Hello,

We sell science toys online and want a solar-powered crab walker kit for children of eight and up. They build it, put it in the sun, and it walks sideways with its claws opening and closing. We expect 200,000 kits a year. It is a cheap product and cost matters a great deal.

It should run straight from sunlight, with no battery, at 1.5 V and about 0.35 W. In full sun it should cover a metre a minute on a table. It must still walk behind a clean window, at three quarters of full sun, with the sun only 40 degrees above the horizon. We want real steps with at least 4 mm of lift, and a way to make it walk in the other direction.

It should fit a 140 mm square on a windowsill, stay under 170 mm tall in every pose, and weigh no more than 150 g. Sills and parked cars reach 70 C. The child should be able to see how it works, pose the head and have it stay put, and plug the head in elsewhere for a different creature.

Building must need no glue, screws or soldering, and at most side cutters. Children push hard, so allow 30 N straight down on the head as it goes in. After a fall from a 750 mm table, parts may pop off but should not break.

Most of our returns are kits that were built wrongly and won't walk, or that have one piece broken or missing. Please make mistakes difficult and single pieces easy to replace. Parcels get thrown about. The toy must pass EN 71-1 and ASTM F963.

We understand that your works and suppliers cover sheet metal, turning, plastic and rubber moulding, die casting, wire forming, printing, small motors, electronics and packaging, so choose freely.

Regards,
Product manager

**Design reasoning**

**What the sun leaves for walking**

The supply settles most of this design. Three silicon cells of 15.6 x 42 mm have 6.5 cm² each. In series they give 1.5 V and about 0.23 A in full sun, which is 0.35 W. As the motor nears a stall, the current rises to 0.25 A.

An ordinary iron-cored toy motor commonly takes about 0.2 A just to idle. A coreless motor of 8 x 16 mm idles on 0.06 A at most, which leaves 0.17 A for work, so I buy that.

**Four feet that land together**

Four legs stepping in diagonal pairs would leave the toy balancing on two feet. Six legs would cure that, but each extra leg needs its own crank disc and pins. I move all four legs together and let the body rest on two fixed forks while the feet are in the air.

Each leg turns on a crank pin with a throw of 6.5 mm and slides on a fixed guide pin 17.5 mm above the axle. One slot replaces a rocker and its two pivots. At the bottom the foot reaches 6.5 + 15.3 - 17 = 4.8 mm below the fork tips, and that is the lift. The feet carry the body about 22 mm per turn.

The rise is steepest as the feet touch down, at 6.6 mm per radian of crank turn. Lifting 120 g there takes 0.12 x 9.81 x 6.6 = 7.8 mN·m, or about 10 with friction. A 9 mm throw would need nearly 14, more than the motor gives behind glass.

**A panel that can face a low sun**

A panel fixed flat on the back is simpler. With the sun at 40 degrees it catches sin 40 = 64 % of the light, and behind glass about half. That is 0.12 A, or 6 mN·m at the cranks, and the toy stands still.

So the panel lies in the head. The head tilts from 5 degrees nose down to 55 degrees nose up and swivels through 45 degrees. O-rings hold both axes. Even with all 26 g of head and neck at the brow, 41 mm out, the moment is 10 mN·m. I estimate the tilt friction at 20 or more.

**From 13,500 rpm to one step a second**

Four fine stages of 30 to 9 teeth and a coarse one of 30 to 16 give 231:1. At 90 % per mesh, the cranks get 0.00074 N·m/A x 231 x 0.59 x 0.17 A = 17 mN·m. With one fine stage fewer, they would get under 6. A worm in place of three stages, at about 40 % efficiency, would leave 9.

The fine gears are module 0.5 and stand in a column 9.75 mm apart, on bought 2 x 20 mm steel dowels. The output gear drives both axle gears, so both axles turn the same way at 58 rpm. All gears are acetal, for low friction without ball bearings.

The motor's nose sits in a collar 0.1 mm under its own size, which also keeps the can from turning. The pinion grips the 1 mm shaft on three crushed flats. It needs about 50 N by my estimate, too much for a child, so it goes on before packing.

**Cranks that must agree**

The axles are steel wire drawn to a 2.5 mm hexagon that lacks one corner, cropped to 70 mm, tumbled and zinc plated. Machined ends would cost more, and each crank disc has a slit hub that springs onto the plain flats.

A full hexagon would let a disc go on 60 degrees out. This one is cut flat 0.6 mm from its middle, and the bores match. On a disc turned wrongly, a corner meets a bore that ends at 0.65 mm. The hub's slit takes the corner's tip, but at the slit's edges it still reaches 1.1 mm, so the disc does not go on. The two flats that the hub grips remain.

The axle gears can still mesh a tooth, or 12 degrees, out. Each disc and axle gear therefore has a 3 mm timing hole. With the cranks straight up, a rod passes through all three, under a mark on each frame. The tooth counts and the 35.4 mm axle spacing bring front and rear within 0.7 degrees.

**Claws driven by the legs**

The top of each near leg, 33.7 mm above its crank pin, swings as the crank turns. A 23.6 mm link takes that motion to a jaw with a 17.6 mm lever, which opens and shuts by about 43 degrees per turn. The other jaw is pinned to the body. No second drive is needed.

**Seventy-two mouldings that push together**

At this volume injection moulding suits every plastic piece: 72 per toy, of 30 kinds. Limbs, frames and shells are ABS, with walls mostly of 1.2 to 1.5 mm and about a degree of draft. The shells and end panels are clear, so the gears can be seen.

Headed and spacer pins are acetal. Their ends are slit for 6.6 mm, so closing a 0.3 mm barb strains them by about 2 %. The barbs have 45 degree backs, so a hand can pull the pins out, at an estimated 12 to 15 N. Solid pegs slip into their sockets and hold by three small crushed ribs. Four fork pins catch in the side plates and lock the body together.

**Leads that a child will pull**

Two short wires with loops of slack join the panel to contact pins at the back of the head. The motor's leads push onto these pins, and swapping them reverses the walk. On the gearbox the leads are pinched between two bollards, go half round them and leave through cleats, so that a tug does not reach the motor; a pull test has yet to show it.

**Building and taking apart**

The gearbox is built lying on its side, so every shaft stands upright. The near side plate and frame go on first, then the gears, motor and near discs, and the axles are timed while it is open. Then come the back shell, far side plate and frame, far discs, end panels, forks, legs and claws. The head is built upside down and plugged in, and the leads go on last. Pins, legs and jaws come off again by hand. So do eyes and knobs, which have the pins' sloped barbs; with square ones they would not come out whole.

**Check against the brief**

- Supply of 1.5 V and 0.35 W: met.
- A metre a minute: 22 mm x 58 rpm gives 1.3 m on paper; to be tested.
- Walking behind a window: 0.19 A gives 13 mN·m against 10. The brow covers about 0.7 mm of the front cell, which brings it to 12. To be tested.
- Sun at 40 degrees: met if the back of the head is turned to the sun; this needs 50 degrees of tilt and there are 55.
- Lift of 4 mm: met, 4.8 mm, or about 4.5 with the play in hub and crank pin taken up. Reversing: met.
- 140 mm square: met, 121 mm over the pin heads and about 113 mm the other way, with the lead loop.
- Height: met, about 150 mm on its feet with the nose fully up.
- Mass: met, 120 g estimated.
- Posed head: stays put by estimate; to be tested. With the head swung fully away from the claws and well up, a stiff red lead could touch the rear claw, so its length and path must be changed to keep it clear.
- Head elsewhere: clears the fork on paper. Each end panel has a socket for it. There the head's underside sits 21.6 - 7.3 = 14.3 mm out and the fork reaches 4 + 6 = 10 mm; on fork pins with a 13.2 mm middle it would reach 19.2 mm and be in the way. The neck's edge is 10.9 mm out where it crosses the fork's bar, so it just clears. Whether it still does as the head swivels, whether the leads reach, and how far the head can tilt there, is to be tested.
- Visible works: met from both ends, through the end panels; the side plates are opaque.
- 30 N on the head: missed for the neck, unless the push is over the tilt axis. There the neck sees about 21 MPa at its ring groove, half of what ABS bears. A push on the middle of the panel, 12.4 mm further out, turns the head to its stop and doubles that to 42 MPa, so the neck's peg must be thicker at the groove. If the toy stands on its forks with the head swung fully away from the claws, one front fork pin takes 12 N at 7 mm, which is about 33 MPa at its split root; with the push on the panel it takes 19 N, or 53 MPa. That is why the middle of these pins is only 4 mm long: at 13.2 mm, 11 N at 16.2 mm would give about 70 MPa, above acetal's yield, and a child can't be relied on to hold the body while pressing. The short pins put the forks 64 mm apart instead of 82, so tipping is to be tested. The root of the neck socket is to be tested.
- No glue, screws or soldering: met. Side cutters as the only tool: missed, since timing the cranks also needs a rod. It is to come in the box, as 100 mm of 2.8 mm steel wire with rounded ends, but isn't in the model's list of pieces yet. The buyer must be asked whether a rod is allowed.
- Hard to build wrongly: partly met. Discs fit their axles one way only, but a builder who skips the rod can still mesh an axle gear a tooth out, so the output and axle gears must get matching tooth marks. Spacer, guide and wrist pins look alike, so they come in separate bags.
- Single pieces replaceable: partly met. The pinion must be supplied on its motor, and the panel with its wires and contact pins.
- 70 C, falls, parcels, EN 71-1 and ASTM F963: to be tested, including a finger held in a claw.
- Cost: not costed. Thirty kinds of moulding is a lot of tooling, and tool and piece prices must be worked out before release.

Smaller weak spots remain. The side plates, forks and back shell have sharp inside corners, which need radii before tools are cut. A fork pin may sit loosely in its end panel, where its shoulder and barbs still hold it; that fit is to be set on the first mouldings. The builder must trim the eye's gate flush, so it should be sunk like those of the gears.

design.py (build123d, millimetres) builds the pieces and their assembly, and ends with product, the parts list, where each made piece names the folder of its shop programs. Its other words: bodies: what moves as one, the first standing still; joins: how the copies of a body hold; joints: a tree, each at 0 in the pose drawn; stops: copies that meet at the end of a range; loops: pins that close a linkage; couples: gears, screws, belts and cables; cables: drawn only; order: each copy with the way it comes from, and how far; show: about six seconds of the product at work; along: threaded on before the wire is fixed; yearly: how many are made in a year; spec: the ratings, loads, sizes and flows of such a product; drives: what moves each axis; balances: it walks, flies, swims or balances; tolerances: datums, sizes and fits that matter, by piece. Part 1 of 2:

FILE: design.py
"""Crab-Bot: the crab build of a solar robot kit.

A panel in the head feeds one motor, which turns two crank axles through 231:1. Four slotted legs lift the
robot off its two forks and carry it sideways; the two near legs also work the scissor claws.
"""
from math import acos, atan2, cos, degrees, hypot, pi, radians, sin, sqrt, tan

from build123d import *


# ---------------------------------------------------------------- mouldings and the kit's pin system
WALL = 1.2
DRAFT, FINE_DRAFT = 1, 0.7  # degrees; the less on hubs, ribs and core pins
EDGE = 0.5  # radius of the limbs' edges
LEAD = 0.3  # lead-in chamfer
PLAY = 0.25  # running clearance, on a diameter and at each face
GRIP = 0.02  # interference on a split end, which keeps a pin from rattling
SLIP = 0.1  # clearance of a solid peg, shank or tab
CRUSH, CRUSH_L, CRUSH_D = 0.08, 0.8, 0.5  # interference, bearing length and width of a solid peg's three ribs: about 10 N a peg
SOCKET = 3.8
PEG = SOCKET + GRIP
SEAT_L = 2.9  # the straight part of a socket
SPLIT_W, SPLIT_L = 1.4, 6.6  # slit that lets a pin's end spring: about 2 % of strain, half of what acetal bears again and again
STEM_SPLIT_L = 7.2  # the same in the ABS eyes, ears and knobs, which seldom come out: under 2 %
BARB, BARB_L = 0.3, 0.95  # its 45 degree back lets a hand pull the pin out again
LEDGE, RECESS_D = 5, 4.7  # a recessed socket: depth at which the barbs catch, and the room for them
RING_D, RING_CORD, RING_SQUEEZE, RING_GROOVE = 5, 1, 0.2, 1.4  # O-ring 5 x 1, the friction of the head's axes
RING_SEAT = RING_D + 2 * RING_CORD * (1 - RING_SQUEEZE)
JOURNAL = 4.8
EYELET = JOURNAL + PLAY
SLOT = 4.1  # slots and holes that run on a pin's end
BOSS = 6.4
PIN_HEAD_D, PIN_HEAD_L, PIN_CORE = 6, 6, 2.8
SPACER_D, SPACER_L, FORK_SPACER_L = 6, 10.5, 4  # the fork pins are short, since a push on the head bends them
SPACER_CORE, STEM_CORE = 2.6, 1.8
SHANK_CORE, SHANK_CORE_L = 1.5, 2.6
THICK = 6  # of legs, links, jaws, forks and frames
BAR = 8.4  # width of legs and links
WEB = 1.4

# ---------------------------------------------------------------- layers, as distances from the middle plane
BODY_Y = 27  # face of a side plate
FRAME_Y = BODY_Y + THICK  # face of an axle frame
DISC_Y = 37.5  # back of a crank disc
LEG_SEAT_Y = FRAME_Y + SPACER_L
LEG_Y = LEG_SEAT_Y + PLAY + THICK / 2
PAD_H = 2.5  # pads that carry the claws
FIXED_JAW_Y = BODY_Y + PAD_H + THICK / 2
MOVING_JAW_Y = FIXED_JAW_Y + THICK + PLAY
LINK_Y = MOVING_JAW_Y + THICK + SPACER_L + PLAY
PIVOT_RUN = THICK + 2 * PLAY
KNEE_RUN = LINK_Y - LEG_Y + PLAY

# ---------------------------------------------------------------- cranks and legs
AXLE_X, AXLE_Z = 17.7, 17  # at this spacing the two axle gears mesh in step
GUIDE_Z = 34.5
THROW = 6.5
AXLE_AF, AXLE_L, AXLE_BREAK = 2.5, 70, 0.1  # hexagon bar, and its tumbled edges
AXLE_KEY = 0.6  # it lacks the corner on +x, and is flat at this distance from its middle, so that discs and gears fit one way only
AXLE_MOUTH = 4.2  # funnel that leads it into a hub
DISC_D, DISC_T = 22.4, 3
DISC_HUB_D, DISC_SHOULDER_D, DISC_CORE, HUB_SLIT = 6, 7.6, 4.8, 1
DISC_HOLE_D, DISC_HOLE_R = 3, 7
TIMING_MARK_D = 1.2
SLEEVE_D, SLEEVE_BORE = 7, 3.1
SLEEVE_NOSE = 1.5  # enters the frame, and centres the bare axle for its second disc
FOOT, FOOT_HOLE, KNEE, LEG_TOP = 15.3, 11, 33.7, 38.2  # along the leg, from the crank pin
LEG_SLOT = (4.6, 27)
ARM, ARM_SLOT, ARM_BLEND = 28, (5, 25.8), 1.2
CRANK = 128  # degrees from +x; all four cranks stand alike, as their timing holes set them

# ---------------------------------------------------------------- claws
CLAW_X, CLAW_Z = 30.1, 77.8
LOBE_R, LOBE_AT, CHORD_X = 12, (-0.5, 9.6), -5.2
JAW_RIM = 1.5
JAW_WINDOW_R, JAW_WINDOW_AT = 8.3, (-8, 5.6)
TIP_HOLE, WRIST_HOLE = (18.4, 97), (17.6, 77.5)  # radius and angle from the pivot
FIXED_JAW_TURN = 50
LINK_L, LINK_SPARE, LINK_END = 23.6, 17.6, 3.8
HOLE_RING_W, HOLE_RING_H = 0.9, 0.3  # ring that stands round a hole

# ---------------------------------------------------------------- axle frames and forks
POST_W, POST_TOP = 6.8, 38.8
FRAME_X, FRAME_BOTTOM, FRAME_TOP = AXLE_X + POST_W / 2, 12.7, 28.5
BEARING_R = 4.8
FRAME_PIN_PITCH, FRAME_HOLE_Z = 8.5, 23
FRAME_PINS = [(k * FRAME_PIN_PITCH, AXLE_Z) for k in (-1, 0, 1)]
FORK_W, FORK_H, FORK_BAR = 48, 65.3, 8
FORK_POST_W, FORK_POST_Z = 10, 46
FORK_PITCH, FORK_PIN_Z, FORK_HOLE_Z = 19, 50, 61.5
PRONG_W, PRONG_T, TIP_L, TIP_D = 8.4, 4.2, 6.5, 3.8
STUD_Z, STUD_L = 55, 4

# ---------------------------------------------------------------- body
BODY_X, BODY_BOTTOM = 22, 26
SIDE_RIM = 5
SHOULDER_Z, HORN_X, HORN_Z = 73.5, 11.4, 78.8
CRADLE_R, CRADLE_Z = 6.5, 80.5  # notch between the horns
HUB_Z, HUB_D, HUB_H = 62, 12.4, 1.8
HUB_CROSS = (5.4, 0.6)  # length and width of the two ribs across its middle
TAB_ZS, TAB_W, TAB_T = (34, 69.5), 4.4, 3
PANEL_T, PANEL_TOP = 2.8, 76.5  # end panel, over its rim
PANEL_NOTCH = (15, 11.5, 69)  # half widths at the top and at the bottom, height of the bottom
PANEL_ARCH_W, PANEL_ARCH_Z = 17, 32
PANEL_FIELD_W, PANEL_FIELD_ZS = 27, (38.5, 61.5)
OVAL = (7.6, 12)
PANEL_RIB_W = 0.9
FORK_X = BODY_X + PANEL_T + FORK_SPACER_L + THICK / 2

# ---------------------------------------------------------------- gearing
FINE, COARSE = 0.5, 0.8  # modules
PINION_TEETH, WHEEL_TEETH, OUTPUT_TEETH, AXLE_TEETH = 9, 30, 16, 30
PRESSURE_ANGLE, SHIFT, BACKLASH = 20, 0.4, 0.2  # shift and backlash in modules
STAGE = FINE * (PINION_TEETH + WHEEL_TEETH) / 2
OUTPUT_Z = AXLE_Z + sqrt((COARSE * (OUTPUT_TEETH + AXLE_TEETH) / 2) ** 2 - AXLE_X**2)
SHAFT_ZS = [OUTPUT_Z + k * STAGE for k in range(4)]  # the output gear's first
MOTOR_Z = OUTPUT_Z + 4 * STAGE
RATIO = (WHEEL_TEETH / PINION_TEETH) ** 4 * AXLE_TEETH / OUTPUT_TEETH
SHAFT_D, SHAFT_L = 2, 20  # ISO 2338 dowel pin
GEAR_BORE, SHAFT_SEAT, SHAFT_FLOAT = 2.1, 2.05, 0.4
PINION_GRIP = 0.1  # interference within the three flats of the pinion's bore
HUB_GRIP, HUB_SLIP = 0.1, 0.06  # a crank disc's slit hub holds on two flats of the hexagon with about 13 N; an axle gear slides on it
HUB_SPREAD = 0.2  # the axle opens that hub by so much, to the size that runs in the frame
WHEEL_W, PINION_W, GEAR_STEP = 2, 2.7, 2.6
OUTPUT_Y = (-2.6, 3, 5.4)  # end of its pinion, then the two faces of its wheel
WHEEL_YS = [6 + k * GEAR_STEP for k in range(3)]  # inner face of each compound gear's wheel
GEAR_SPANS = [(OUTPUT_Y[0], OUTPUT_Y[2])] + [(y - PINION_W, y + WHEEL_W) for y in WHEEL_YS]
GEAR_FLOAT = 0.2
MOTOR_PINION_Y, MOTOR_PINION_W = 10.8, 3.5
AXLE_GEAR_W, AXLE_GEAR_HUB_W, AXLE_GEAR_HUB_D, AXLE_GEAR_WEB_D = 4, 5.4, 7, 18.4
GATE_WELL, GATE_R, GATE_WELL_W = 0.7, 4, 2.6  # depth, radius and width of the sunk ring that keeps a wheel's gates below its face
HUB_WELL_D = 5.4  # the same on an axle gear's hub, inside the rim on which its sleeve bears
WHEEL_R = FINE * (WHEEL_TEETH / 2 + 1 - SHIFT)  # over the teeth
SLEEVE_L = BODY_Y - PLAY - AXLE_GEAR_HUB_W / 2

# ---------------------------------------------------------------- motor (coreless, size 0816) and gearbox
MOTOR_D, MOTOR_L, MOTOR_CAP = 8, 16, 1.5
MOTOR_BOSS_D, MOTOR_BOSS_H, MOTOR_SHAFT_D, MOTOR_SHAFT_L = 2.5, 0.5, 1, 5
MOTOR_Y = 9.4  # its front face
MOTOR_SEAT_L, MOTOR_GRIP = 5, 0.1  # the open collar that holds its nose, and keeps the can from turning
MOTOR_SEAT_BAND = 0.045  # plus or minus, on that collar's bore
MOTOR_CUP_Y, MOTOR_OUTLET = 2, 5  # mouth of the cup for its tail, and the hole that its leads and terminals pass
# A coreless rotor has no cogging and no iron loss: the motor idles on 0.06 A at most, a quarter of the panel's current.
MOTOR_NM_PER_A, MOTOR_IDLE_A, MOTOR_RPM = 0.00074, 0.06, 13500  # estimates for 2 ohms; the speed is that under load in full sun
SOLAR_V, SOLAR_A, SOLAR_SHORT_A = 1.5, 0.23, 0.25  # the currents of 6.5 cm2 cells in full sun
MESH_EFFICIENCY = 0.9  # greased
CRANK_NM_PER_A = MOTOR_NM_PER_A * RATIO * MESH_EFFICIENCY**5
BOX_W, BOX_BOTTOM, BOX_TOP, BOX_R = 24.4, 12, 71.3, 4
BOX_Y = BODY_Y - SPACER_L  # where frames and side plates meet the gearbox
FRONT_FLOOR = BOX_Y - WALL
BACK_FLOOR = SHAFT_L + SHAFT_FLOAT - FRONT_FLOOR
CUP_FLOOR = MOTOR_L + PLAY - MOTOR_Y
SEAT_W, SEAT_H = 4.6, 3.3  # a shaft's post is flat where the next wheel passes
LEAD_D = 1  # 28 AWG
# Cord grip: both leads are pinched between two bollards, go half round one each, and leave through a cleat.
BOLLARD_D, BOLLARD_Z, BOLLARD_GAP, BOLLARD_H = 7, 51, 1.7, 6.5
BOLLARD_X = (BOLLARD_GAP + BOLLARD_D) / 2
CLEAT_X, CLEAT_Z, CLEAT_L = BOLLARD_X + (BOLLARD_D + LEAD_D) / 2, 66.5, 3
GEAR_GAP = (4.2, 30, 2.6)  # openings for the axle gears: inner edge, top, depth
COLUMN_X, COLUMN_Z, COLUMN_PEG_L = 14.4, 42, 3.2
LUG_X, LUG_ZS, LUG_D, LUG_H, DOWEL = 14, (34, 65), 5, 3.6, 2.4

# ---------------------------------------------------------------- neck
NECK_X, NECK_SEAT_Z = 5, 83
NECK_SOCKET, NECK_COLLAR_D, NECK_COLLAR_H = RING_SEAT + 0.1, 10, 3
NECK_PEG_L, NECK_CORE, NECK_RING_Z = 11, 2.6, 78.4
NECK_W, NECK_T, NECK_SLANT, NECK_REACH = 6, 7, 50, 12.4
TILT_Z = 104.6
TRUNNION_D, TRUNNION_Y, TRUNNION_FLATS = 6.6, 22.75, 3
PAN, PAN_AWAY, PAN_TOWARD = 14, -30, 15  # toward the claws the swivel stops short of their sweep
TILT, TILT_DOWN, TILT_UP = 9, -5, 55  # nose up, from level

# ---------------------------------------------------------------- head, from the tilt axis
HEAD_Y, HEAD_FRONT, HEAD_BACK, HEAD_TOP, HEAD_BOTTOM = 27.2, -41.2, 24.7, 10.7, -7.3
FACE_X = -20.2
BELLY = [(2, HEAD_BOTTOM), (19.6, -1.6), (HEAD_BACK, 3.4)]
VISOR_Z, VISOR_RISE = 3.2, 0.3
DECK_Z = 4.7  # the solar panel lies here
SEAM = [(-45, 6.9), (-24, DECK_Z), (FACE_X, DECK_Z), (-13.7, -0.8), (-8, -0.8), (-4.5, DECK_Z), (4.5, DECK_Z),
        (9, 8.6), (14.2, 8.6), (14.8, DECK_Z), (28, DECK_Z)]
SOLAR_L, SOLAR_W, SOLAR_T, SOLAR_X = 52, 45, 2, -12.4
SOLAR_ROOM = 0.5  # at each of its edges
SOLAR_CELL, SOLAR_PADS = (15.6, 42), (6, 19.3)
SOLAR_LOOP_R, SOLAR_LOOP_Y = 3.5, 10  # slack in each of its two wires, under the deck
STOP_Y, STOP_L = 1.8, 3  # the two ribs that stop the panel and the neck, and the length of their feet
BROW_L, BROW_CROWN = 5.5, 1.6
BROW_RIB_YS, BROW_RIB_W = (-18, -7.7, 7.7, 18), 1.6
BROW_RIB_BACK = SOLAR_X - SOLAR_L / 2 - SOLAR_ROOM
TOOTH_X, TOOTH_TOP = -40.3, 7.2
HEAD_PEG_XS, HEAD_PEG = (-17, 9.5), 2
HEAD_PEG_Y = SOLAR_W / 2 + SOLAR_ROOM + HEAD_PEG / 2
CHEEK_LINE_X, CHIN_X, CHIN_W = -12.6, -26.5, 12
EAR_ARCH, GROOVE_W, GROOVE_DEPTH = [(-12, -1), (-12.6, 4), (-8.7, 7.4), (-1, 8.8)], 0.7, 0.3
EYE_Y, EYE_Z, EYE_D, EYE_L = 15.5, -3.5, 13.2, 13
EYE_FLANGE_L, EYE_RIBS, LENS_D, EYE_RING_H = 3.8, 24, 9.4, 2.4
EYE_SEAT, KNOB_SEAT = WALL + 0.2, 3.3  # depths at which their barbs catch
EAR_D, EAR_H, EAR_FACE_D, EAR_Y = 17, 4.8, 11.4, HEAD_Y + PLAY
EAR_HOLE, CHEEK_W = RING_D + PLAY, 8.8
TONGUE_Y = TRUNNION_Y + PLAY
CHEEK_Y = TONGUE_Y + WALL + PLAY
KNOB_X, KNOB_Z, KNOB_D, KNOB_H, KNOB_LUG_D, KNOB_LUG_W = 19.2, 8.2, 10, 5.2, 7.2, 5.2
KNUCKLE_YS, KNUCKLE_TOP = (9, 16), 13  # two more humps on the back of the head, inside the contact pins
CONTACT_X, CONTACT_Y, CONTACT_D, CONTACT_SEAT_Z = 21.4, 19.3, 1.3, 11.8
CONTACT_TAIL, CONTACT_COLLAR, CONTACT_TIP, CONTACT_GRIP = 4, 0.6, 6.9, 0.02
CONTACT_Z = HEAD_TOP - WALL - CONTACT_COLLAR
TERMINAL_D, TERMINAL_L, TERMINAL_GRIP_L, TERMINAL_Z = 2.2, 6, 4, 12.4


# ================================================================ shapes that several pieces use
def polar(radius, angle, origin=(0, 0)):
    return origin[0] + radius * cos(radians(angle)), origin[1] + radius * sin(radians(angle))


def pair(x, y):
    return (-x, y), (x, y)


def field(x0, x1, y0, y1, radius=0, mode=Mode.ADD):
    """A rectangle between limits, in the sketch at hand."""
    with Locations(((x0 + x1) / 2, (y0 + y1) / 2)):
        if radius:
            RectangleRounded(abs(x1 - x0), abs(y1 - y0), radius, mode=mode)
        else:
            Rectangle(abs(x1 - x0), abs(y1 - y0), mode=mode)


def block(x0, x1, y0, y1, z0, z1, mode=Mode.ADD):
    """A box between limits, in the part at hand."""
    with Locations(((x0 + x1) / 2, (y0 + y1) / 2, (z0 + z1) / 2)):
        Box(abs(x1 - x0), abs(y1 - y0), abs(z1 - z0), mode=mode)


def turned(*outline):
    """A solid of revolution about z, from (radius, z) corners."""
    with BuildPart() as solid:
        with BuildSketch(Plane.XZ):
            Polygon(*outline, align=None)
        revolve(axis=Axis.Z)
    return solid.part


def drafted(sketch, start, end, taper=DRAFT, edge=0):
    """The sketch at its full size on z = start, narrowing toward z = end, where its rim may be rounded."""
    solids, way = [], 1 if end > start else -1
    for face in sketch.faces():
        with BuildPart() as solid:
            extrude(face.moved(Pos(0, 0, start)), abs(end - start), dir=(0, 0, way))
            draft(solid.faces().filter_by(Plane.XY, reverse=True), Plane((0, 0, start), z_dir=(0, 0, way)), taper)
            if edge:
                fillet(solid.edges().group_by(Axis.Z)[-1 if way > 0 else 0], edge)
        solids += solid.solids()
    return Part(solids)


def post(diameter, start, end, taper=DRAFT):
    """A round boss or core pin that narrows from start to end."""
    return turned((0, start), (diameter / 2, start), (diameter / 2 - abs(end - start) * tan(radians(taper)), end), (0, end))


def peg(diameter, root, tip, taper=0):
    """A pin with a lead-in at its tip: straight if it grips, drafted if it runs."""
    r, lead = diameter / 2 - (abs(tip - root) - LEAD) * tan(radians(taper)), LEAD if tip > root else -LEAD
    return turned((0, root), (diameter / 2, root), (r, tip - lead), (r - LEAD, tip), (0, tip))


def ribbed_peg(socket, root, mouth, tip):
    """A solid peg that slips into its socket; three ribs are crushed just inside the mouth, so that a thumb seats it."""
    way, r = 1 if tip > root else -1, CRUSH_D / 2
    end = mouth + way * (LEAD + CRUSH_L)
    with BuildPart() as pin:
        add(peg(socket - SLIP, root, tip, taper=FINE_DRAFT))
        with PolarLocations((socket + CRUSH) / 2 - r, 3, start_angle=90):
            add(turned((0, root), (r, root), (r, end), (r / 3, end + way * LEAD), (0, end + way * LEAD)))
    return pin.part


def bore(diameter, mouth, end):
    """The room of a socket: a lead-in, draft as far as it is deeper than its seat, then the straight seat."""
    r, way = diameter / 2, 1 if end > mouth else -1
    cone = abs(end - mouth) - LEAD - SEAT_L
    if cone < 0.5:
        return turned((0, mouth), (r + LEAD, mouth), (r, mouth + way * LEAD), (r, end), (0, end))
    wide = r + cone * tan(radians(FINE_DRAFT))
    return turned((0, mouth), (wide + LEAD, mouth), (wide, mouth + way * LEAD), (r, end - way * SEAT_L), (r, end), (0, end))


def passage(diameter, top, bottom):
    """The room of a straight hole with a lead-in at both ends."""
    r = diameter / 2
    return turned((0, top), (r + LEAD, top), (r, top - LEAD), (r, bottom + LEAD), (r + LEAD, bottom), (0, bottom))


def recessed(top, bottom):
    """The room of a socket that hides the barbs of a pin from either side."""
    r, wide, deep = SOCKET / 2, RECESS_D / 2, THICK - LEDGE
    cone = wide - r
    return turned((0, top), (wide, top), (wide, top - deep + cone), (r, top - deep),
                  (r, bottom + deep), (wide, bottom + deep - cone), (wide, bottom), (0, bottom))


def barbed(root, ledge, hole=SOCKET):
    """A pin's end that points down, with a barb toward +y and one toward -y below z = ledge."""
    r, tip, back = hole / 2, ledge - BARB_L, BARB + 0.02
    with BuildPart() as end:
        add(peg(PEG, root, tip))
        with Locations((0, BARB), (0, -BARB)):
            add(turned((0, ledge), (r - BARB - 0.02, ledge), (r, ledge - back), (r, ledge - BARB - 0.08), (r - BARB - 0.15, tip), (0, tip)))
    return end.part


def slit(tip, length=SPLIT_L):
    """The room that lets such an end close; its root is round."""
    root = tip + length - SPLIT_W / 2
    with BuildPart() as room:
        block(-BOSS / 2, BOSS / 2, -SPLIT_W / 2, SPLIT_W / 2, tip, root)
        with Locations((0, 0, root)):
            Cylinder(SPLIT_W / 2, BOSS, rotation=(0, 90, 0))
    return room.part


def limb(outline):
    """A flat limb, drafted both ways from its middle plane, with rounded edges."""
    return [drafted(outline, 0, way * THICK / 2, edge=EDGE) for way in (1, -1)]


def limb_hole(diameter):
    return passage(diameter, THICK / 2, -THICK / 2)


def hexagon_bore(flats, mouth, end, narrow=None):
    """The room of a hole for the axle, with a funnel; one corner lies on -x, the one on +x is cut off, and it may be narrower across y."""
    way, throat = 1 if end > mouth else -1, AXLE_KEY
    bottom = mouth + way * (AXLE_MOUTH / 2 - throat)
    with BuildPart() as room:
        with BuildSketch(Plane.XY.offset(mouth)):
            RegularPolygon(flats / 2, 6, major_radius=False)
            if narrow:
                Rectangle(AXLE_MOUTH, narrow, mode=Mode.INTERSECT)
            field(AXLE_KEY + SLIP / 2, AXLE_MOUTH, -AXLE_MOUTH, AXLE_MOUTH, mode=Mode.SUBTRACT)
        extrude(amount=end - mouth)
        add(turned((0, mouth), (AXLE_MOUTH / 2, mouth), (throat, bottom), (0, bottom)))
    return room.part


def teeth(count, module, shift=0, addendum=1):
    """The outline of an involute spur gear, with a tooth on +x."""
    pressure = radians(PRESSURE_ANGLE)
    pitch = module * count / 2
    base, tip, root = pitch * cos(pressure), pitch + module * (addendum + shift), pitch - module * (1.25 - shift)
    half = module * (pi / 2 + 2 * shift * tan(pressure) - BACKLASH / 2) / (2 * pitch) + tan(pressure) - pressure
    start = max(base, root)

    def flank(radius, tooth, side):
        roll = acos(min(base / radius, 1))
        return polar(radius, 360 * tooth / count + side * degrees(half - tan(roll) + roll))

    with BuildLine() as tooth:
        for side in (-1, 1):
            ThreePointArc(*(flank(r, 0, side) for r in (start, (start + tip) / 2, tip)))
            if root < start:
                Line(flank(root, 0, side), flank(start, 0, side))
        Line(flank(tip, 0, -1), flank(tip, 0, 1))
        Line(flank(root, 0, 1), flank(root, 1, -1))
    with BuildSketch() as outline:
        make_face([edge.rotate(Axis.Z, 360 * k / count) for k in range(count) for edge in tooth.edges()])
    return outline.sketch


def pinion_teeth():
    return teeth(PINION_TEETH, FINE, SHIFT, addendum=0.85)


def wheel_teeth():
    return teeth(WHEEL_TEETH, FINE, -SHIFT)


def gate_well(face):
    """The room of the sunk ring in a wheel's upper face."""
    inner, outer = GATE_R - GATE_WELL_W / 2, GATE_R + GATE_WELL_W / 2
    return turned((inner, face), (inner + 0.2, face - GATE_WELL), (outer - 0.2, face - GATE_WELL), (outer, face))


# ================================================================ blue pins
def headed_pin(run, grip):
    """The head stands on z = 0; below it are the journal, whose shoulder sets the play, and the barbed end."""
    with BuildPart() as pin:
        add(post(PIN_HEAD_D, 0, PIN_HEAD_L))
        fillet(pin.edges().sort_by(Axis.Z)[-1], EDGE)
        if run:
            add(post(JOURNAL, 0, -run, taper=0))
        add(barbed(0, -run - grip))
        add(post(PIN_CORE, PIN_HEAD_L, WALL - run, taper=FINE_DRAFT), mode=Mode.SUBTRACT)
        add(slit(-run - grip - BARB_L), mode=Mode.SUBTRACT)
    return pin.part


def make_pivot_pin():
    return headed_pin(PIVOT_RUN, THICK - LEAD)


def make_knee_pin():
    return headed_pin(KNEE_RUN, THICK - LEAD)


def make_claw_pin():
    """Its shank slips through the jaw; only the split end grips, in the side plate."""
    with BuildPart() as pin:
        add(headed_pin(0, THICK + PAD_H + WALL))
        relief = (SOCKET - SLIP) / 2
        add(turned((relief, 0), (BOSS, 0), (BOSS, -THICK), (PEG / 2, -THICK), (relief, LEAD - THICK)), mode=Mode.SUBTRACT)
        add(post(SHANK_CORE, WALL, -SHANK_CORE_L, taper=FINE_DRAFT), mode=Mode.SUBTRACT)
    return pin.part


def spacer_pin(length, grip, outer_end=None):
    """Along x: a spacer, cored from below, between two split ends. The one on +x may be another, which something runs on."""
    ledge = -length / 2 - grip
    with BuildPart() as pin:
        Cylinder(SPACER_D / 2, length, rotation=(0, 90, 0))
        chamfer(pin.edges().filter_by(GeomType.CIRCLE), LEAD)
        for way, end in ((1, outer_end), (-1, None)):
            with Locations(Rot(0, -way * 90, 0)):
                add(peg(PEG, 0, ledge - BARB_L) if end == "plain" else barbed(0, ledge, hole=SLOT if end == "running" else SOCKET))
                add(slit(ledge - BARB_L, SEAT_L if end == "plain" else SPLIT_L), mode=Mode.SUBTRACT)
        with BuildSketch() as core:
            reach = BARB_L - ledge - SPLIT_L - WALL
            field(-reach, length / 2 - WALL if outer_end == "plain" else reach, -SPACER_CORE / 2, SPACER_CORE / 2, EDGE)
        add(drafted(core.sketch, -SPACER_D / 2, SPACER_D / 2 - WEB), mode=Mode.SUBTRACT)
    return pin.part


def make_spacer_pin():
    return spacer_pin(SPACER_L, LEDGE)


def make_guide_pin():
    return spacer_pin(SPACER_L, LEDGE, "plain")


def make_wrist_pin():
    """The link turns on its outer end, behind barbs that are wider by the running clearance."""
    return spacer_pin(SPACER_L, LEDGE, "running")


def make_fork_pin():
    return spacer_pin(FORK_SPACER_L, THICK - LEAD)


# ================================================================ legs, claws and forks
def leg(arm_way):
    """The crank hole is the origin; the arm points along arm_way * x."""
    half, core = BAR / 2, BAR / 2 - WEB
    with BuildPart() as part:
        with BuildSketch() as outline:
            field(-half, half, -FOOT, LEG_TOP, 2.2)
            field(0, arm_way * ARM, -half, half, 1.2)
            fillet(outline.vertices().sort_by_distance((arm_way * half, 0))[:2], ARM_BLEND)
        add(limb(outline.sketch))
        with BuildSketch() as slots:
            with Locations((0, sum(LEG_SLOT) / 2)):
                SlotOverall(LEG_SLOT[1] - LEG_SLOT[0], SLOT, rotation=90)
            field(arm_way * ARM_SLOT[0], arm_way * ARM_SLOT[1], -SLOT / 2, SLOT / 2, 1.4)
        add([drafted(slots.sketch, 0, way * THICK, taper=-DRAFT) for way in (1, -1)], mode=Mode.SUBTRACT)
        chamfer([edge for face in part.faces().filter_by(Plane.XY) for wire in face.inner_wires() for edge in wire.edges()], LEAD)
        add(limb_hole(EYELET), mode=Mode.SUBTRACT)
        with Locations((0, -FOOT_HOLE), (0, KNEE)):
            add(limb_hole(SOCKET), mode=Mode.SUBTRACT)
        with BuildSketch() as cores:
            field(-core, core, SOCKET / 2 + WALL - FOOT_HOLE, -EYELET / 2 - WALL, EDGE)
            field(-core, core, LEG_SLOT[1] + WALL, KNEE - SOCKET / 2 - WALL, EDGE)
        add(drafted(cores.sketch, -THICK / 2, THICK / 2 - WEB), mode=Mode.SUBTRACT)
    return part.part


def make_left_leg():
    return leg(-1)


def make_right_leg():
    return leg(1)


def make_link():
    """The knee is the origin, the wrist lies on +x."""
    half, back = BAR / 2, THICK / 2 + PLAY - (LINK_Y - LEG_Y)
    with BuildPart() as link:
        with BuildSketch() as outline:
            field(-LINK_END, LINK_L + LINK_END, -half, half, 3)
        add(limb(outline.sketch))
        add(post(EYELET + 2 * 1.1, 0, back, taper=FINE_DRAFT))  # keeps the link off the leg
        with BuildSketch() as recess:
            field(0, LINK_SPARE, WALL - half, half - WALL)
            Circle(half, mode=Mode.SUBTRACT)
            with Locations((LINK_SPARE, 0)):
                Circle(SLOT / 2 + WEB, mode=Mode.SUBTRACT)
            fillet(recess.vertices(), EDGE)
        add([drafted(recess.sketch, way * THICK / 2, way * WEB / 2) for way in (1, -1)], mode=Mode.SUBTRACT)
        add(passage(EYELET, THICK / 2, back), mode=Mode.SUBTRACT)
        with Locations((LINK_SPARE, 0)):
            add(post(SLOT + 2 * (LEAD + HOLE_RING_W), THICK / 2 - WEB, THICK / 2 + HOLE_RING_H))
            add(passage(SLOT, THICK / 2 + HOLE_RING_H, -THICK / 2), mode=Mode.SUBTRACT)
        with Locations((LINK_L, 0)):  # the wrist pin's barbs lie in a recess, with end play
            r, wide, ledge = SLOT / 2, (SLOT + RECESS_D - SOCKET) / 2, LEDGE - 2 * PLAY - THICK / 2
            add(limb_hole(SLOT), mode=Mode.SUBTRACT)
            add(turned((0, THICK / 2), (wide, THICK / 2), (wide, ledge + wide - r), (r, ledge), (0, ledge)), mode=Mode.SUBTRACT)
    return link.part


def lobe(inset=0):
    """Half of a jaw: a disc with one straight, blunt side."""
    with BuildSketch() as outline:
        with Locations(LOBE_AT):
            Circle(LOBE_R - inset)
        field(CHORD_X + inset, 2 * LOBE_R, -LOBE_R, 2 * LOBE_R, mode=Mode.INTERSECT)
        if not inset:
            fillet(outline.vertices().sort_by(Axis.Y)[-1], JAW_RIM)
    return outline.sketch


def jaw(pivot_hole):
    """An S of two lobes about the pivot, alike on both faces."""
    holes = [polar(*TIP_HOLE), polar(*WRIST_HOLE)]
    with BuildPart() as part:
        with BuildSketch() as outline:
            with PolarLocations(0, 2):
                add(lobe())
            fillet(outline.vertices().sort_by_distance((0, 0))[:2], 1)
        add(limb(outline.sketch))
        with BuildSketch() as recess:
            add(lobe(JAW_RIM))
            add(lobe(), rotation=180, mode=Mode.SUBTRACT)
            Circle(EYELET / 2 + JAW_RIM, mode=Mode.SUBTRACT)
            SlotCenterPoint(holes[0], holes[1], SOCKET + 2 * JAW_RIM, mode=Mode.SUBTRACT)
            field(holes[0][0], holes[1][0] + 1, holes[1][1], 2 * LOBE_R, mode=Mode.SUBTRACT)
        with BuildSketch() as window:
            with Locations(JAW_WINDOW_AT):
                Circle(JAW_WINDOW_R)
            add(recess.sketch, mode=Mode.INTERSECT)
        for turn in (0, 180):
            extrude(Pos(0, 0, WEB / 2) * Rot(0, 0, turn) * recess.sketch, THICK, dir=(0, 0, 1), mode=Mode.SUBTRACT)
            extrude(Pos(0, 0, -WEB / 2) * Rot(0, 0, turn) * recess.sketch, THICK, dir=(0, 0, -1), mode=Mode.SUBTRACT)
            extrude(Rot(0, 0, turn) * window.sketch, WEB, both=True, mode=Mode.SUBTRACT)
        with PolarLocations(0, 2):
            with Locations(*holes):
                add(recessed(THICK / 2, -THICK / 2), mode=Mode.SUBTRACT)
        add(limb_hole(pivot_hole), mode=Mode.SUBTRACT)
    return part.part


def make_fixed_jaw():
    return jaw(SOCKET)


def make_moving_jaw():
    return jaw(EYELET)


def make_fork():
    """It stands on y = 0; +z looks away from the body."""
    outer, inner, bar = FORK_W / 2, FORK_W / 2 - FORK_POST_W, FORK_H - FORK_BAR
    clear = SOCKET / 2 + WALL
    with BuildPart() as fork:
        with BuildSketch() as outline:
            field(-outer, outer, FORK_POST_Z, FORK_H)
            field(-inner, inner, 0, bar, mode=Mode.SUBTRACT)
            fillet(outline.vertices(), 0.8)
        add(limb(outline.sketch))
        with BuildSketch(Plane.XZ.offset(-TIP_L)) as prongs:
            with Locations(*pair(FORK_PITCH, 0)):
                half, top = PRONG_W / 2, PRONG_T / 2
                Polygon((half, 0), (half - 0.1, top - 0.8), (half - 0.9, top), (0.9 - half, top), (0.1 - half, top - 0.8), (-half, 0),
                        (0.1 - half, 0.8 - top), (0.9 - half, -top), (half - 0.9, -top), (half - 0.1, 0.8 - top), align=None)
        extrude(prongs.sketch, FORK_POST_Z + 1 - TIP_L, dir=(0, 1, 0))
        with Locations(*(Pos(x, y) * Rot(-90, 0, 0) for x, y in pair(FORK_PITCH, 0))):
            add(peg(TIP_D, TIP_L, 0))
        with Locations(Pos(0, STUD_Z) * Rot(0, 90, 0), Pos(0, STUD_Z) * Rot(0, -90, 0)):
            add(peg(PEG, outer - 1, outer + STUD_L))
        with Locations((0, FORK_HOLE_Z), *pair(FORK_PITCH, FORK_HOLE_Z), *pair(FORK_PITCH, FORK_PIN_Z)):
            add(limb_hole(SOCKET), mode=Mode.SUBTRACT)
        with BuildSketch() as cores:
            field(clear, FORK_PITCH - clear, bar + WALL, FORK_H - WALL, EDGE)
            field(inner + WEB, outer - WALL, FORK_PIN_Z + clear, bar + 0.2, EDGE)
            mirror(about=Plane.YZ)
        add(drafted(cores.sketch, -THICK / 2, THICK / 2 - WEB), mode=Mode.SUBTRACT)
        with BuildSketch() as channels:
            field(FORK_PITCH - PRONG_W / 2 + WEB, FORK_PITCH + PRONG_W / 2 - WEB, TIP_L + WEB, FORK_POST_Z - WEB, EDGE)
            mirror(about=Plane.YZ)
        add(drafted(channels.sketch, -PRONG_T / 2, PRONG_T / 2 - WEB), mode=Mode.SUBTRACT)
    return fork.part


# ================================================================ crank axles
def make_crank_disc():
    """Its back lies on z = 0, the crank socket on +x, the timing hole on -x. Its hub is slit, and springs on the axle."""
    shoulder, hub, seat = FRAME_Y + PLAY - DISC_Y, BODY_Y + SLEEVE_NOSE + PLAY / 2 - DISC_Y, LEG_SEAT_Y - DISC_Y
    with BuildPart() as disc:
        add(post(DISC_D, 0, DISC_T))
        fillet(disc.edges().sort_by(Axis.Z)[-1], EDGE)
        add(turned((DISC_SHOULDER_D / 2, DISC_T), (DISC_SHOULDER_D / 2 + 0.1, WEB), (DISC_D / 2 - WEB - 0.1, WEB), (DISC_D / 2 - WEB, DISC_T)),
            mode=Mode.SUBTRACT)
        add(post(DISC_SHOULDER_D, 0, shoulder))
        add(peg(DISC_HUB_D + 0.04 - HUB_SPREAD, shoulder, hub, taper=FINE_DRAFT))
        with Locations((THROW, 0)):
            add(post(BOSS + 0.6, WEB, seat))
            add(passage(SOCKET, seat, 0), mode=Mode.SUBTRACT)
        with PolarLocations(DISC_HOLE_R, 3, start_angle=90, angular_range=180, endpoint=True):
            Hole(DISC_HOLE_D / 2)
        add(post(DISC_CORE, DISC_T, 0), mode=Mode.SUBTRACT)
        add(hexagon_bore(AXLE_AF - GRIP, hub, AXLE_L / 2 - DISC_Y, narrow=AXLE_AF - HUB_GRIP), mode=Mode.SUBTRACT)
        with BuildSketch() as gap:
            Rectangle(DISC_SHOULDER_D + 1, HUB_SLIT)
        add(drafted(gap.sketch, 0, hub, taper=-FINE_DRAFT), mode=Mode.SUBTRACT)
    return disc.part


def make_axle():
    """Drawn bar, a hexagon that lacks the corner toward the cranks; its ends bottom in the crank discs."""
    with BuildPart() as axle:
        with BuildSketch():
            RegularPolygon(AXLE_AF / 2, 6, major_radius=False)
            field(AXLE_KEY, AXLE_AF, -AXLE_AF, AXLE_AF, mode=Mode.SUBTRACT)
        extrude(amount=AXLE_L / 2, both=True)
        ends = axle.edges().group_by(Axis.Z)
        chamfer(ends[0] + ends[-1], AXLE_BREAK)
    return axle.part


def make_sleeve():
    """Its nose points along z."""
    shoulder, tip = SLEEVE_L / 2, (SLEEVE_L + PLAY) / 2 + SLEEVE_NOSE
    with BuildPart() as sleeve:
        for end in (shoulder, -shoulder):
            add(post(SLEEVE_D, 0, end, taper=FINE_DRAFT))
        add(peg(DISC_HUB_D, shoulder, tip, taper=FINE_DRAFT))
        for end in (tip, -shoulder):
            add(post(SLEEVE_BORE, 0, end, taper=-FINE_DRAFT), mode=Mode.SUBTRACT)
    return sleeve.part


def make_axle_gear():
    """With the cranks straight up, a 2.8 mm rod passes its timing hole and those of both discs, under the frames' marks."""
    with BuildPart() as gear:
        extrude(teeth(AXLE_TEETH, COARSE), AXLE_GEAR_W / 2, both=True)
        for way in (1, -1):
            add(post(AXLE_GEAR_WEB_D, way * AXLE_GEAR_W / 2, way * WEB / 2, taper=3), mode=Mode.SUBTRACT)
            add(post(AXLE_GEAR_HUB_D, 0, way * AXLE_GEAR_HUB_W / 2))
        add(hexagon_bore(AXLE_AF + HUB_SLIP, -AXLE_GEAR_HUB_W / 2, AXLE_GEAR_HUB_W / 2), mode=Mode.SUBTRACT)  # the sleeves place it
        add(post(HUB_WELL_D, AXLE_GEAR_HUB_W / 2, AXLE_GEAR_HUB_W / 2 - GATE_WELL, taper=10), mode=Mode.SUBTRACT)
        with Locations((-DISC_HOLE_R, 0)):
            Hole(DISC_HOLE_D / 2)
    return gear.part


def make_axle_frame():
    """Its back lies on z = 0; y is the height above the table."""
    clear = SOCKET / 2 + WALL
    with BuildPart() as frame:
        with BuildSketch() as outline:
            field(-FRAME_X, FRAME_X, AXLE_Z, POST_TOP)
            field(POST_W - FRAME_X, FRAME_X - POST_W, FRAME_TOP, POST_TOP, mode=Mode.SUBTRACT)
            fillet(outline.vertices().filter_by(lambda v: v.Y > AXLE_Z + 1), 0.8)
            field(-AXLE_X, AXLE_X, FRAME_BOTTOM, AXLE_Z)
            with Locations(*pair(AXLE_X, AXLE_Z)):
                Circle(BEARING_R)
        add(drafted(outline.sketch, 0, THICK, edge=0.4))
        with Locations(*pair(AXLE_X, AXLE_Z - BEARING_R + 0.1)):  # timing marks
            add(post(TIMING_MARK_D, 0, THICK - 1))
        with Locations((0, FRAME_HOLE_Z)):
            add(post(BOSS, THICK - 1, THICK + 0.5))
            add(passage(SOCKET, THICK + 0.5, 0), mode=Mode.SUBTRACT)
        with BuildSketch() as cores:
            field(clear, FRAME_X - WALL, AXLE_Z + DISC_HUB_D / 2 + WEB, FRAME_TOP - WALL)
            field(clear, AXLE_X - DISC_HUB_D / 2 - WEB, AXLE_Z + clear, FRAME_HOLE_Z)
            field(clear, FRAME_PIN_PITCH - clear, FRAME_BOTTOM + WALL, FRAME_HOLE_Z)
            field(FRAME_PIN_PITCH + clear, AXLE_X - DISC_HUB_D / 2 - WEB, FRAME_BOTTOM + WALL, FRAME_HOLE_Z)
            field(FRAME_X - POST_W + WALL, FRAME_X - WALL, FRAME_HOLE_Z, GUIDE_Z - clear)
            fillet(cores.vertices(), EDGE)
            mirror(about=Plane.YZ)
        add(drafted(cores.sketch, 0, THICK - WALL), mode=Mode.SUBTRACT)
        with Locations(*FRAME_PINS, *pair(AXLE_X, GUIDE_Z)):
            add(recessed(THICK, 0), mode=Mode.SUBTRACT)
        with Locations(*pair(AXLE_X, AXLE_Z)):
            add(passage(DISC_HUB_D + PLAY, THICK, 0), mode=Mode.SUBTRACT)
    return frame.part


# ================================================================ gearbox
def make_pinion():
    """Its bore clears the motor's shaft, but for three flats that are crushed as it is pressed on."""
    r = (MOTOR_SHAFT_D - PINION_GRIP) / 2
    with BuildPart() as pinion:
        extrude(pinion_teeth(), MOTOR_PINION_W, dir=(0, 0, 1))
        with BuildSketch() as hole:
            Circle((MOTOR_SHAFT_D + SLIP) / 2)
            RegularPolygon(r, 3, major_radius=False, mode=Mode.INTERSECT)
        extrude(hole.sketch, MOTOR_PINION_W, dir=(0, 0, 1), mode=Mode.SUBTRACT)
        add(turned((0, 0), (r + LEAD, 0), (r - LEAD, 2 * LEAD), (0, 2 * LEAD)), mode=Mode.SUBTRACT)  # lead-in
    return pinion.part


def make_compound_gear():
    """The wheel stands on z = 0, the pinion hangs under it."""
    with BuildPart() as gear:
        extrude(wheel_teeth(), WHEEL_W, dir=(0, 0, 1))
        extrude(pinion_teeth(), PINION_W, dir=(0, 0, -1))
        add(gate_well(WHEEL_W), mode=Mode.SUBTRACT)
        add(passage(GEAR_BORE, WHEEL_W, -PINION_W), mode=Mode.SUBTRACT)
    return gear.part


def make_output_gear():
    low, step, high = OUTPUT_Y
    with BuildPart() as gear:
        extrude(Pos(0, 0, step) * wheel_teeth(), high - step, dir=(0, 0, 1))
        extrude(Pos(0, 0, step) * teeth(OUTPUT_TEETH, COARSE), step - low, dir=(0, 0, -1))
        add(turned((2.4, low), (4, low), (3.9, step), (2.5, step)), mode=Mode.SUBTRACT)  # cored between hub and rim
        add(gate_well(high), mode=Mode.SUBTRACT)
        add(passage(GEAR_BORE, high, low), mode=Mode.SUBTRACT)
    return gear.part


def box_outline(inset=0):
    with BuildSketch() as outline:
        field(inset - BOX_W / 2, BOX_W / 2 - inset, BOX_BOTTOM + inset, BOX_TOP - inset, BOX_R - inset)
    return outline.sketch


def ears(x, y, diameter):
    """Two round-ended lugs that reach out from the gearbox's side walls to +-x."""
    with BuildSketch() as outline:
        with Locations((x, y)):
            Circle(diameter / 2)
        field(BOX_W / 2 - WALL + 0.1, x, y - diameter / 2, y + diameter / 2)
        mirror(about=Plane.YZ)
    return outline.sketch


def shell(floor):
    """What both shells have. The joint face is z = 0, and y is the height above the table."""
    with BuildPart() as part:
        add(drafted(box_outline(), 0, floor + WALL, edge=1.5))
        add(drafted(ears(COLUMN_X, COLUMN_Z, BOSS), 0, BOX_Y, taper=FINE_DRAFT))
        for z in LUG_ZS:
            add(drafted(ears(LUG_X, z, LUG_D), 0, LUG_H))
        add(drafted(box_outline(WALL), 0, floor, edge=EDGE), mode=Mode.SUBTRACT)
        for side in (1, -1):
            block(side * GEAR_GAP[0], side * BOX_W, 0, GEAR_GAP[1], 0, GEAR_GAP[2], Mode.SUBTRACT)
        with Locations(*pair(COLUMN_X, COLUMN_Z)):
            add(ribbed_peg(SOCKET, BOX_Y, BOX_Y, BOX_Y + COLUMN_PEG_L))
            add(post(SOCKET, 0, BOX_Y - WALL, taper=FINE_DRAFT), mode=Mode.SUBTRACT)
    return part.part


def shaft_post(z, floor, tip):
    """It stands in a shell, and its tip is the thrust face of a gear."""
    grow = 2 * (floor - tip) * tan(radians(FINE_DRAFT))
    with BuildSketch() as outline:
        with Locations((0, z)):
            SlotOverall(SEAT_W + grow, SEAT_H + grow)
    return drafted(outline.sketch, floor + 0.5, tip, taper=FINE_DRAFT)


def neck_socket_room():
    """Along z, which is the height above the table."""
    r = NECK_SOCKET / 2
    return turned((0, NECK_SEAT_Z + NECK_COLLAR_H), (r + LEAD, NECK_SEAT_Z + NECK_COLLAR_H), (r + LEAD, NECK_SEAT_Z), (r, NECK_SEAT_Z - EDGE),
                  (r - (NECK_SEAT_Z - BOX_TOP) * tan(radians(FINE_DRAFT)), BOX_TOP + PLAY), (0, BOX_TOP + PLAY))


def make_front_shell():
    wall_top, seat_mouth = BOX_TOP - WALL / 2, MOTOR_Y - MOTOR_SEAT_L
    stop_top, gusset_top = NECK_SEAT_Z + NECK_COLLAR_H - PLAY, NECK_SEAT_Z - 3
    with BuildPart() as part:
        add(shell(FRONT_FLOOR))
        with Locations(*(spot for z in LUG_ZS for spot in pair(LUG_X, z))):
            add(ribbed_peg(DOWEL, 0, 0, PLAY - LUG_H))
        with BuildPart():  # the neck's socket, braced to the floor and along the joint face
            with Locations(Pos(NECK_X, 0) * Rot(-90, 0, 0)):
                add(post(NECK_COLLAR_D, wall_top, stop_top, taper=0))
            block(0, BOX_W, 0, BOX_TOP + PLAY, -NECK_COLLAR_D, 0, Mode.SUBTRACT)
            # the half of its rim that is left standing stops the neck's collar both ways
            block(NECK_X, NECK_X - NECK_COLLAR_D, NECK_SEAT_Z, stop_top, -NECK_COLLAR_D, NECK_COLLAR_D, Mode.SUBTRACT)
            with BuildSketch() as brace:
                field(NECK_X - WEB / 2, NECK_X + WEB / 2, wall_top, gusset_top)
            with BuildPart():
                add(drafted(brace.sketch, 0, FRONT_FLOOR - EDGE, taper=FINE_DRAFT))
                with BuildSketch(Plane.YZ):
                    Polygon((wall_top, 0), (gusset_top, 0), (gusset_top - 0.2, NECK_COLLAR_D / 2), (wall_top, FRONT_FLOOR), align=None)
                extrude(amount=BOX_W, mode=Mode.INTERSECT)
            with BuildSketch():
                Polygon((NECK_X, wall_top), (NECK_X, gusset_top), (NECK_X - NECK_COLLAR_D / 2, gusset_top), (BOX_R - BOX_W / 2, wall_top), align=None)
            extrude(amount=WALL, dir=(0, 0, 1))
            with Locations(Pos(NECK_X, 0) * Rot(-90, 0, 0)):
                add(neck_socket_room(), mode=Mode.SUBTRACT)
        with BuildSketch() as pads:
            field(-BOSS / 2, BOSS / 2, BOX_BOTTOM + WALL / 2, AXLE_Z + BOSS / 2 + 0.9, EDGE)
            field(FRAME_PIN_PITCH - BOSS / 2, BOX_W, 0, AXLE_Z + BOSS / 2, EDGE)
            field(BOSS / 2 - FRAME_PIN_PITCH, -BOX_W, 0, AXLE_Z + BOSS / 2, EDGE)
            add(box_outline(WALL / 2), mode=Mode.INTERSECT)
        add(drafted(pads.sketch, FRONT_FLOOR + 0.5, BOX_Y - LEDGE))
        with BuildPart():  # the motor's seat: a collar that reaches two thirds round its nose, and opens only for the first wheel
            with Locations((0, MOTOR_Z)):
                add(post(MOTOR_D + 2 * WALL + 0.2, FRONT_FLOOR + 0.5, seat_mouth, taper=FINE_DRAFT))
                add(bore(MOTOR_D - MOTOR_GRIP, seat_mouth, MOTOR_Y), mode=Mode.SUBTRACT)
                add(post(MOTOR_D - 1.4, MOTOR_Y, FRONT_FLOOR + 0.5, taper=FINE_DRAFT), mode=Mode.SUBTRACT)
            with Locations((0, SHAFT_ZS[-1])):
                add(post(2 * (WHEEL_R + 0.4), FRONT_FLOOR + 0.5, seat_mouth, taper=-FINE_DRAFT), mode=Mode.SUBTRACT)
        for z, (_, outer) in zip(SHAFT_ZS, GEAR_SPANS):
            add(shaft_post(z, FRONT_FLOOR, outer + GEAR_FLOAT))
            with Locations((0, z)):
                add(bore(SHAFT_SEAT, outer + GEAR_FLOAT, FRONT_FLOOR), mode=Mode.SUBTRACT)
        with Locations(*FRAME_PINS):
            add(bore(SOCKET, BOX_Y, BOX_Y - LEDGE), mode=Mode.SUBTRACT)
    return part.part


def make_back_shell():
    back = BACK_FLOOR + WALL
    with BuildPart() as part:
        add(shell(BACK_FLOOR))
        with Locations(*(spot for z in LUG_ZS for spot in pair(LUG_X, z))):
            add(bore(DOWEL, 0, LUG_H), mode=Mode.SUBTRACT)
        with Locations((0, MOTOR_Z)):
            for end in (MOTOR_CUP_Y, CUP_FLOOR + WALL):
                add(post(MOTOR_D + SLIP + 2 * WALL + 0.1, BACK_FLOOR + WALL / 2, end))
            add(bore(MOTOR_D + SLIP, MOTOR_CUP_Y, CUP_FLOOR), mode=Mode.SUBTRACT)
            add(passage(MOTOR_OUTLET, CUP_FLOOR + WALL, CUP_FLOOR), mode=Mode.SUBTRACT)
        with Locations(*pair(BOLLARD_X, BOLLARD_Z)):
            add(post(BOLLARD_D, back, back + BOLLARD_H, taper=FINE_DRAFT))
            add(post(BOLLARD_D - 2 * WALL, back + BOLLARD_H, back), mode=Mode.SUBTRACT)
        with BuildSketch() as cleats:
            with Locations(*(spot for side in (1, -1) for spot in pair(CLEAT_X + side * (LEAD_D + WALL) / 2, CLEAT_Z))):
                Rectangle(WALL, CLEAT_L)
        add(drafted(cleats.sketch, back, back + BOLLARD_H, taper=FINE_DRAFT))
        for z, (inner, _) in zip(SHAFT_ZS, GEAR_SPANS):
            add(shaft_post(z, BACK_FLOOR, GEAR_FLOAT - inner))
            with Locations((0, z)):
                add(bore(SHAFT_SEAT, GEAR_FLOAT - inner, BACK_FLOOR), mode=Mode.SUBTRACT)
        with Locations(*FRAME_PINS):
            add(post(BOSS + 0.3, BACK_FLOOR + 0.2, BOX_Y, taper=FINE_DRAFT))
            add(bore(SOCKET, BOX_Y, BOX_Y - LEDGE), mode=Mode.SUBTRACT)
            add(post(RECESS_D, BACK_FLOOR - EDGE, BOX_Y - LEDGE, taper=FINE_DRAFT), mode=Mode.SUBTRACT)
    return part.part


def make_motor():
    """Its face lies on z = 0. It comes with both leads fixed in its end cap."""
    with BuildPart() as motor:
        add(post(MOTOR_D, 0, MOTOR_CAP - MOTOR_L, taper=0))
        fillet(motor.edges().sort_by(Axis.Z)[-1], LEAD)
        add(post(MOTOR_D - 0.4, 0, -MOTOR_L, taper=0))  # end cap
        add(post(MOTOR_BOSS_D, 0, MOTOR_BOSS_H, taper=0))  # bearing
        add(post(MOTOR_SHAFT_D + 0.04, MOTOR_CAP - MOTOR_L, MOTOR_BOSS_H, taper=0), mode=Mode.SUBTRACT)
    return motor.part

def make_motor_shaft():
    with BuildPart() as shaft:
        add(post(MOTOR_SHAFT_D, MOTOR_CAP + PLAY - MOTOR_L, MOTOR_SHAFT_L, taper=0))
        chamfer(shaft.edges().sort_by(Axis.Z)[-1], 0.1)
    return shaft.part


def make_gear_shaft():
    with BuildPart() as shaft:
        Cylinder(SHAFT_D / 2, SHAFT_L, align=(Align.CENTER, Align.CENTER, Align.MIN))
        chamfer(shaft.edges().filter_by(GeomType.CIRCLE), 0.2)
    return shaft.part


# ================================================================ body
CLAW_PINS = [polar(radius, -angle + FIXED_JAW_TURN, (-CLAW_X, CLAW_Z)) for radius, angle in (TIP_HOLE, WRIST_HOLE)]


def side_outline():
    with BuildSketch() as outline:
        half = [(BODY_X, BODY_BOTTOM), (BODY_X, SHOULDER_Z), (HORN_X + 2, SHOULDER_Z + 2), (HORN_X, HORN_Z)]
        Polygon(*half, *((-x, y) for x, y in reversed(half)), align=None)
        with Locations((0, CRADLE_Z)):
            Circle(CRADLE_R, mode=Mode.SUBTRACT)
    return outline.sketch


def make_side_plate():
    """Its face lies on z = 0; y is the height above the table."""
    eye_z, ledge = FORK_PITCH - BODY_Y, BODY_X + PANEL_T - THICK + LEAD
    with BuildPart() as plate:
        add(drafted(side_outline(), -SIDE_RIM, 0, edge=0.4))
        with BuildSketch() as room:
            offset(side_outline(), -WALL, kind=Kind.INTERSECTION)
        add(drafted(room.sketch, -SIDE_RIM, -WALL), mode=Mode.SUBTRACT)
        with BuildSketch() as pads:
            with Locations(*CLAW_PINS):
                Circle(BOSS / 2 + 0.3)
            mirror(about=Plane.YZ)
        extrude(pads.sketch, PAD_H)
        with Locations(*(spot for x, y in CLAW_PINS for spot in pair(x, y))):
            add(bore(SOCKET, PAD_H, -WALL), mode=Mode.SUBTRACT)
        with Locations((0, HUB_Z)):
            r = HUB_D / 2
            add(turned((0, 0), (r, 0), (r - 0.05, HUB_H - 0.3), (r - 0.35, HUB_H), (r - 1, HUB_H), (r - 1.1, HUB_H - 0.5),
                       (1.9, HUB_H - 0.5), (1.8, HUB_H), (1.1, HUB_H), (1, HUB_H - 0.8), (0, HUB_H - 0.8)))
            add(post(HUB_D - 2 * WALL, -WALL, 0), mode=Mode.SUBTRACT)
        with BuildSketch(Plane.XY.offset(HUB_H - 0.8)) as cross:
            with Locations((0, HUB_Z)):
                Rectangle(*HUB_CROSS)
                Rectangle(*HUB_CROSS, rotation=90)
        extrude(cross.sketch, 0.7)
        for side in (1, -1):  # eyes behind the end panels: the fork pins catch in them and lock the body together
            with BuildSketch() as eye:
                field(side * (ledge - 0.05), side * (BODY_X - 0.1), FORK_PIN_Z - BOSS / 2, FORK_PIN_Z + BOSS / 2)
            add(drafted(eye.sketch, -WALL, eye_z - BOSS / 2, taper=FINE_DRAFT))
            with Locations(Pos(0, FORK_PIN_Z, eye_z) * Rot(0, side * 90, 0)):
                add(bore(SOCKET, BODY_X, ledge - 0.1), mode=Mode.SUBTRACT)
        with Locations(*pair(COLUMN_X, COLUMN_Z)):
            add(post(BOSS, -WALL, BOX_Y - BODY_Y, taper=FINE_DRAFT))
            add(bore(SOCKET, BOX_Y - BODY_Y, BOX_Y - BODY_Y + COLUMN_PEG_L), mode=Mode.SUBTRACT)
            add(post(SOCKET - 0.1, BOX_Y - BODY_Y + 1, -WALL), mode=Mode.SUBTRACT)
        for z in TAB_ZS:
            for side in (1, -1):
                with BuildPart() as tab:
                    block(side * (BODY_X - WALL / 2), side * (BODY_X + PANEL_T - PLAY), z - (TAB_W - SLIP) / 2, z + (TAB_W - SLIP) / 2,
                          -SIDE_RIM, TAB_T - SLIP - SIDE_RIM)
                    chamfer(tab.faces().sort_by(Axis.X)[-1 if side > 0 else 0].edges(), LEAD)
    return plate.part


def make_end_panel():
    """Its back lies on z = 0; x runs across the robot and y is the height above the table."""
    top, bottom, notch_z = PANEL_NOTCH
    low, high = PANEL_FIELD_ZS
    tab_x, rib_h = BODY_Y - SIDE_RIM + (TAB_T - SLIP) / 2, PANEL_T - 0.4
    tabs = [spot for z in TAB_ZS for spot in pair(tab_x, z)]
    with BuildPart() as panel:
        with BuildSketch() as outline:
            field(-BODY_Y, BODY_Y, BODY_BOTTOM, PANEL_TOP)
            Polygon((-bottom, notch_z), (bottom, notch_z), (top, PANEL_TOP), (-top, PANEL_TOP), align=None, mode=Mode.SUBTRACT)
            field(-PANEL_ARCH_W / 2, PANEL_ARCH_W / 2, 0, PANEL_ARCH_Z, mode=Mode.SUBTRACT)
            fillet(outline.vertices(), 2)
        add(drafted(outline.sketch, 0, PANEL_T, edge=0.4))
        with BuildSketch(Plane.XY.offset(WALL)) as recess:
            offset(outline.sketch, -WALL)
        extrude(recess.sketch, PANEL_T, mode=Mode.SUBTRACT)
        with BuildSketch(Plane.XY.offset(WALL)) as ribs:
            field(-PANEL_FIELD_W / 2, PANEL_FIELD_W / 2, low, high, 1)
            for z in (low + WALL / 2, high - WALL / 2):
                field(WALL / 2 - BODY_Y, BODY_Y - WALL / 2, z - WALL / 2, z + WALL / 2)
            field(WALL - PANEL_FIELD_W / 2, PANEL_FIELD_W / 2 - WALL, low + WALL, high - WALL, EDGE, Mode.SUBTRACT)
            with Locations(*tabs):
                RectangleRounded(TAB_T + 2 * WALL, TAB_W + 2 * WALL, 1)
            for side in (1, -1):  # an upright rib through each oval, and one that closes a pocket in each lower corner
                inner = side * (tab_x - TAB_T / 2 - WALL)
                field(side * (FORK_PITCH - PANEL_RIB_W / 2), side * (FORK_PITCH + PANEL_RIB_W / 2), low + WALL / 2, high - WALL / 2)
                field(inner, inner + side * PANEL_RIB_W, BODY_BOTTOM + WALL / 2, low + WALL / 2)
        extrude(ribs.sketch, rib_h - WALL)
        with BuildSketch(Plane.XY.offset(WALL)) as bosses:
            with Locations(*pair(FORK_PITCH, FORK_PIN_Z)):
                SlotOverall(OVAL[1], OVAL[0], rotation=90)
            with Locations((0, FORK_PIN_Z)):
                Circle(NECK_COLLAR_D / 2)
        extrude(bosses.sketch, PANEL_T - WALL)
        with Locations(*pair(FORK_PITCH, FORK_PIN_Z)):
            add(passage(SOCKET, PANEL_T, 0), mode=Mode.SUBTRACT)
        with Locations((0, FORK_PIN_Z)):  # the head's place in other builds
            add(post(RING_SEAT + 2 * WALL, 0, PANEL_T - THICK))
            add(passage(RING_SEAT, PANEL_T, PANEL_T - THICK), mode=Mode.SUBTRACT)
        with BuildSketch() as windows:
            with Locations(*tabs):
                Rectangle(TAB_T, TAB_W)
        extrude(windows.sketch, PANEL_T, mode=Mode.SUBTRACT)
    return panel.part
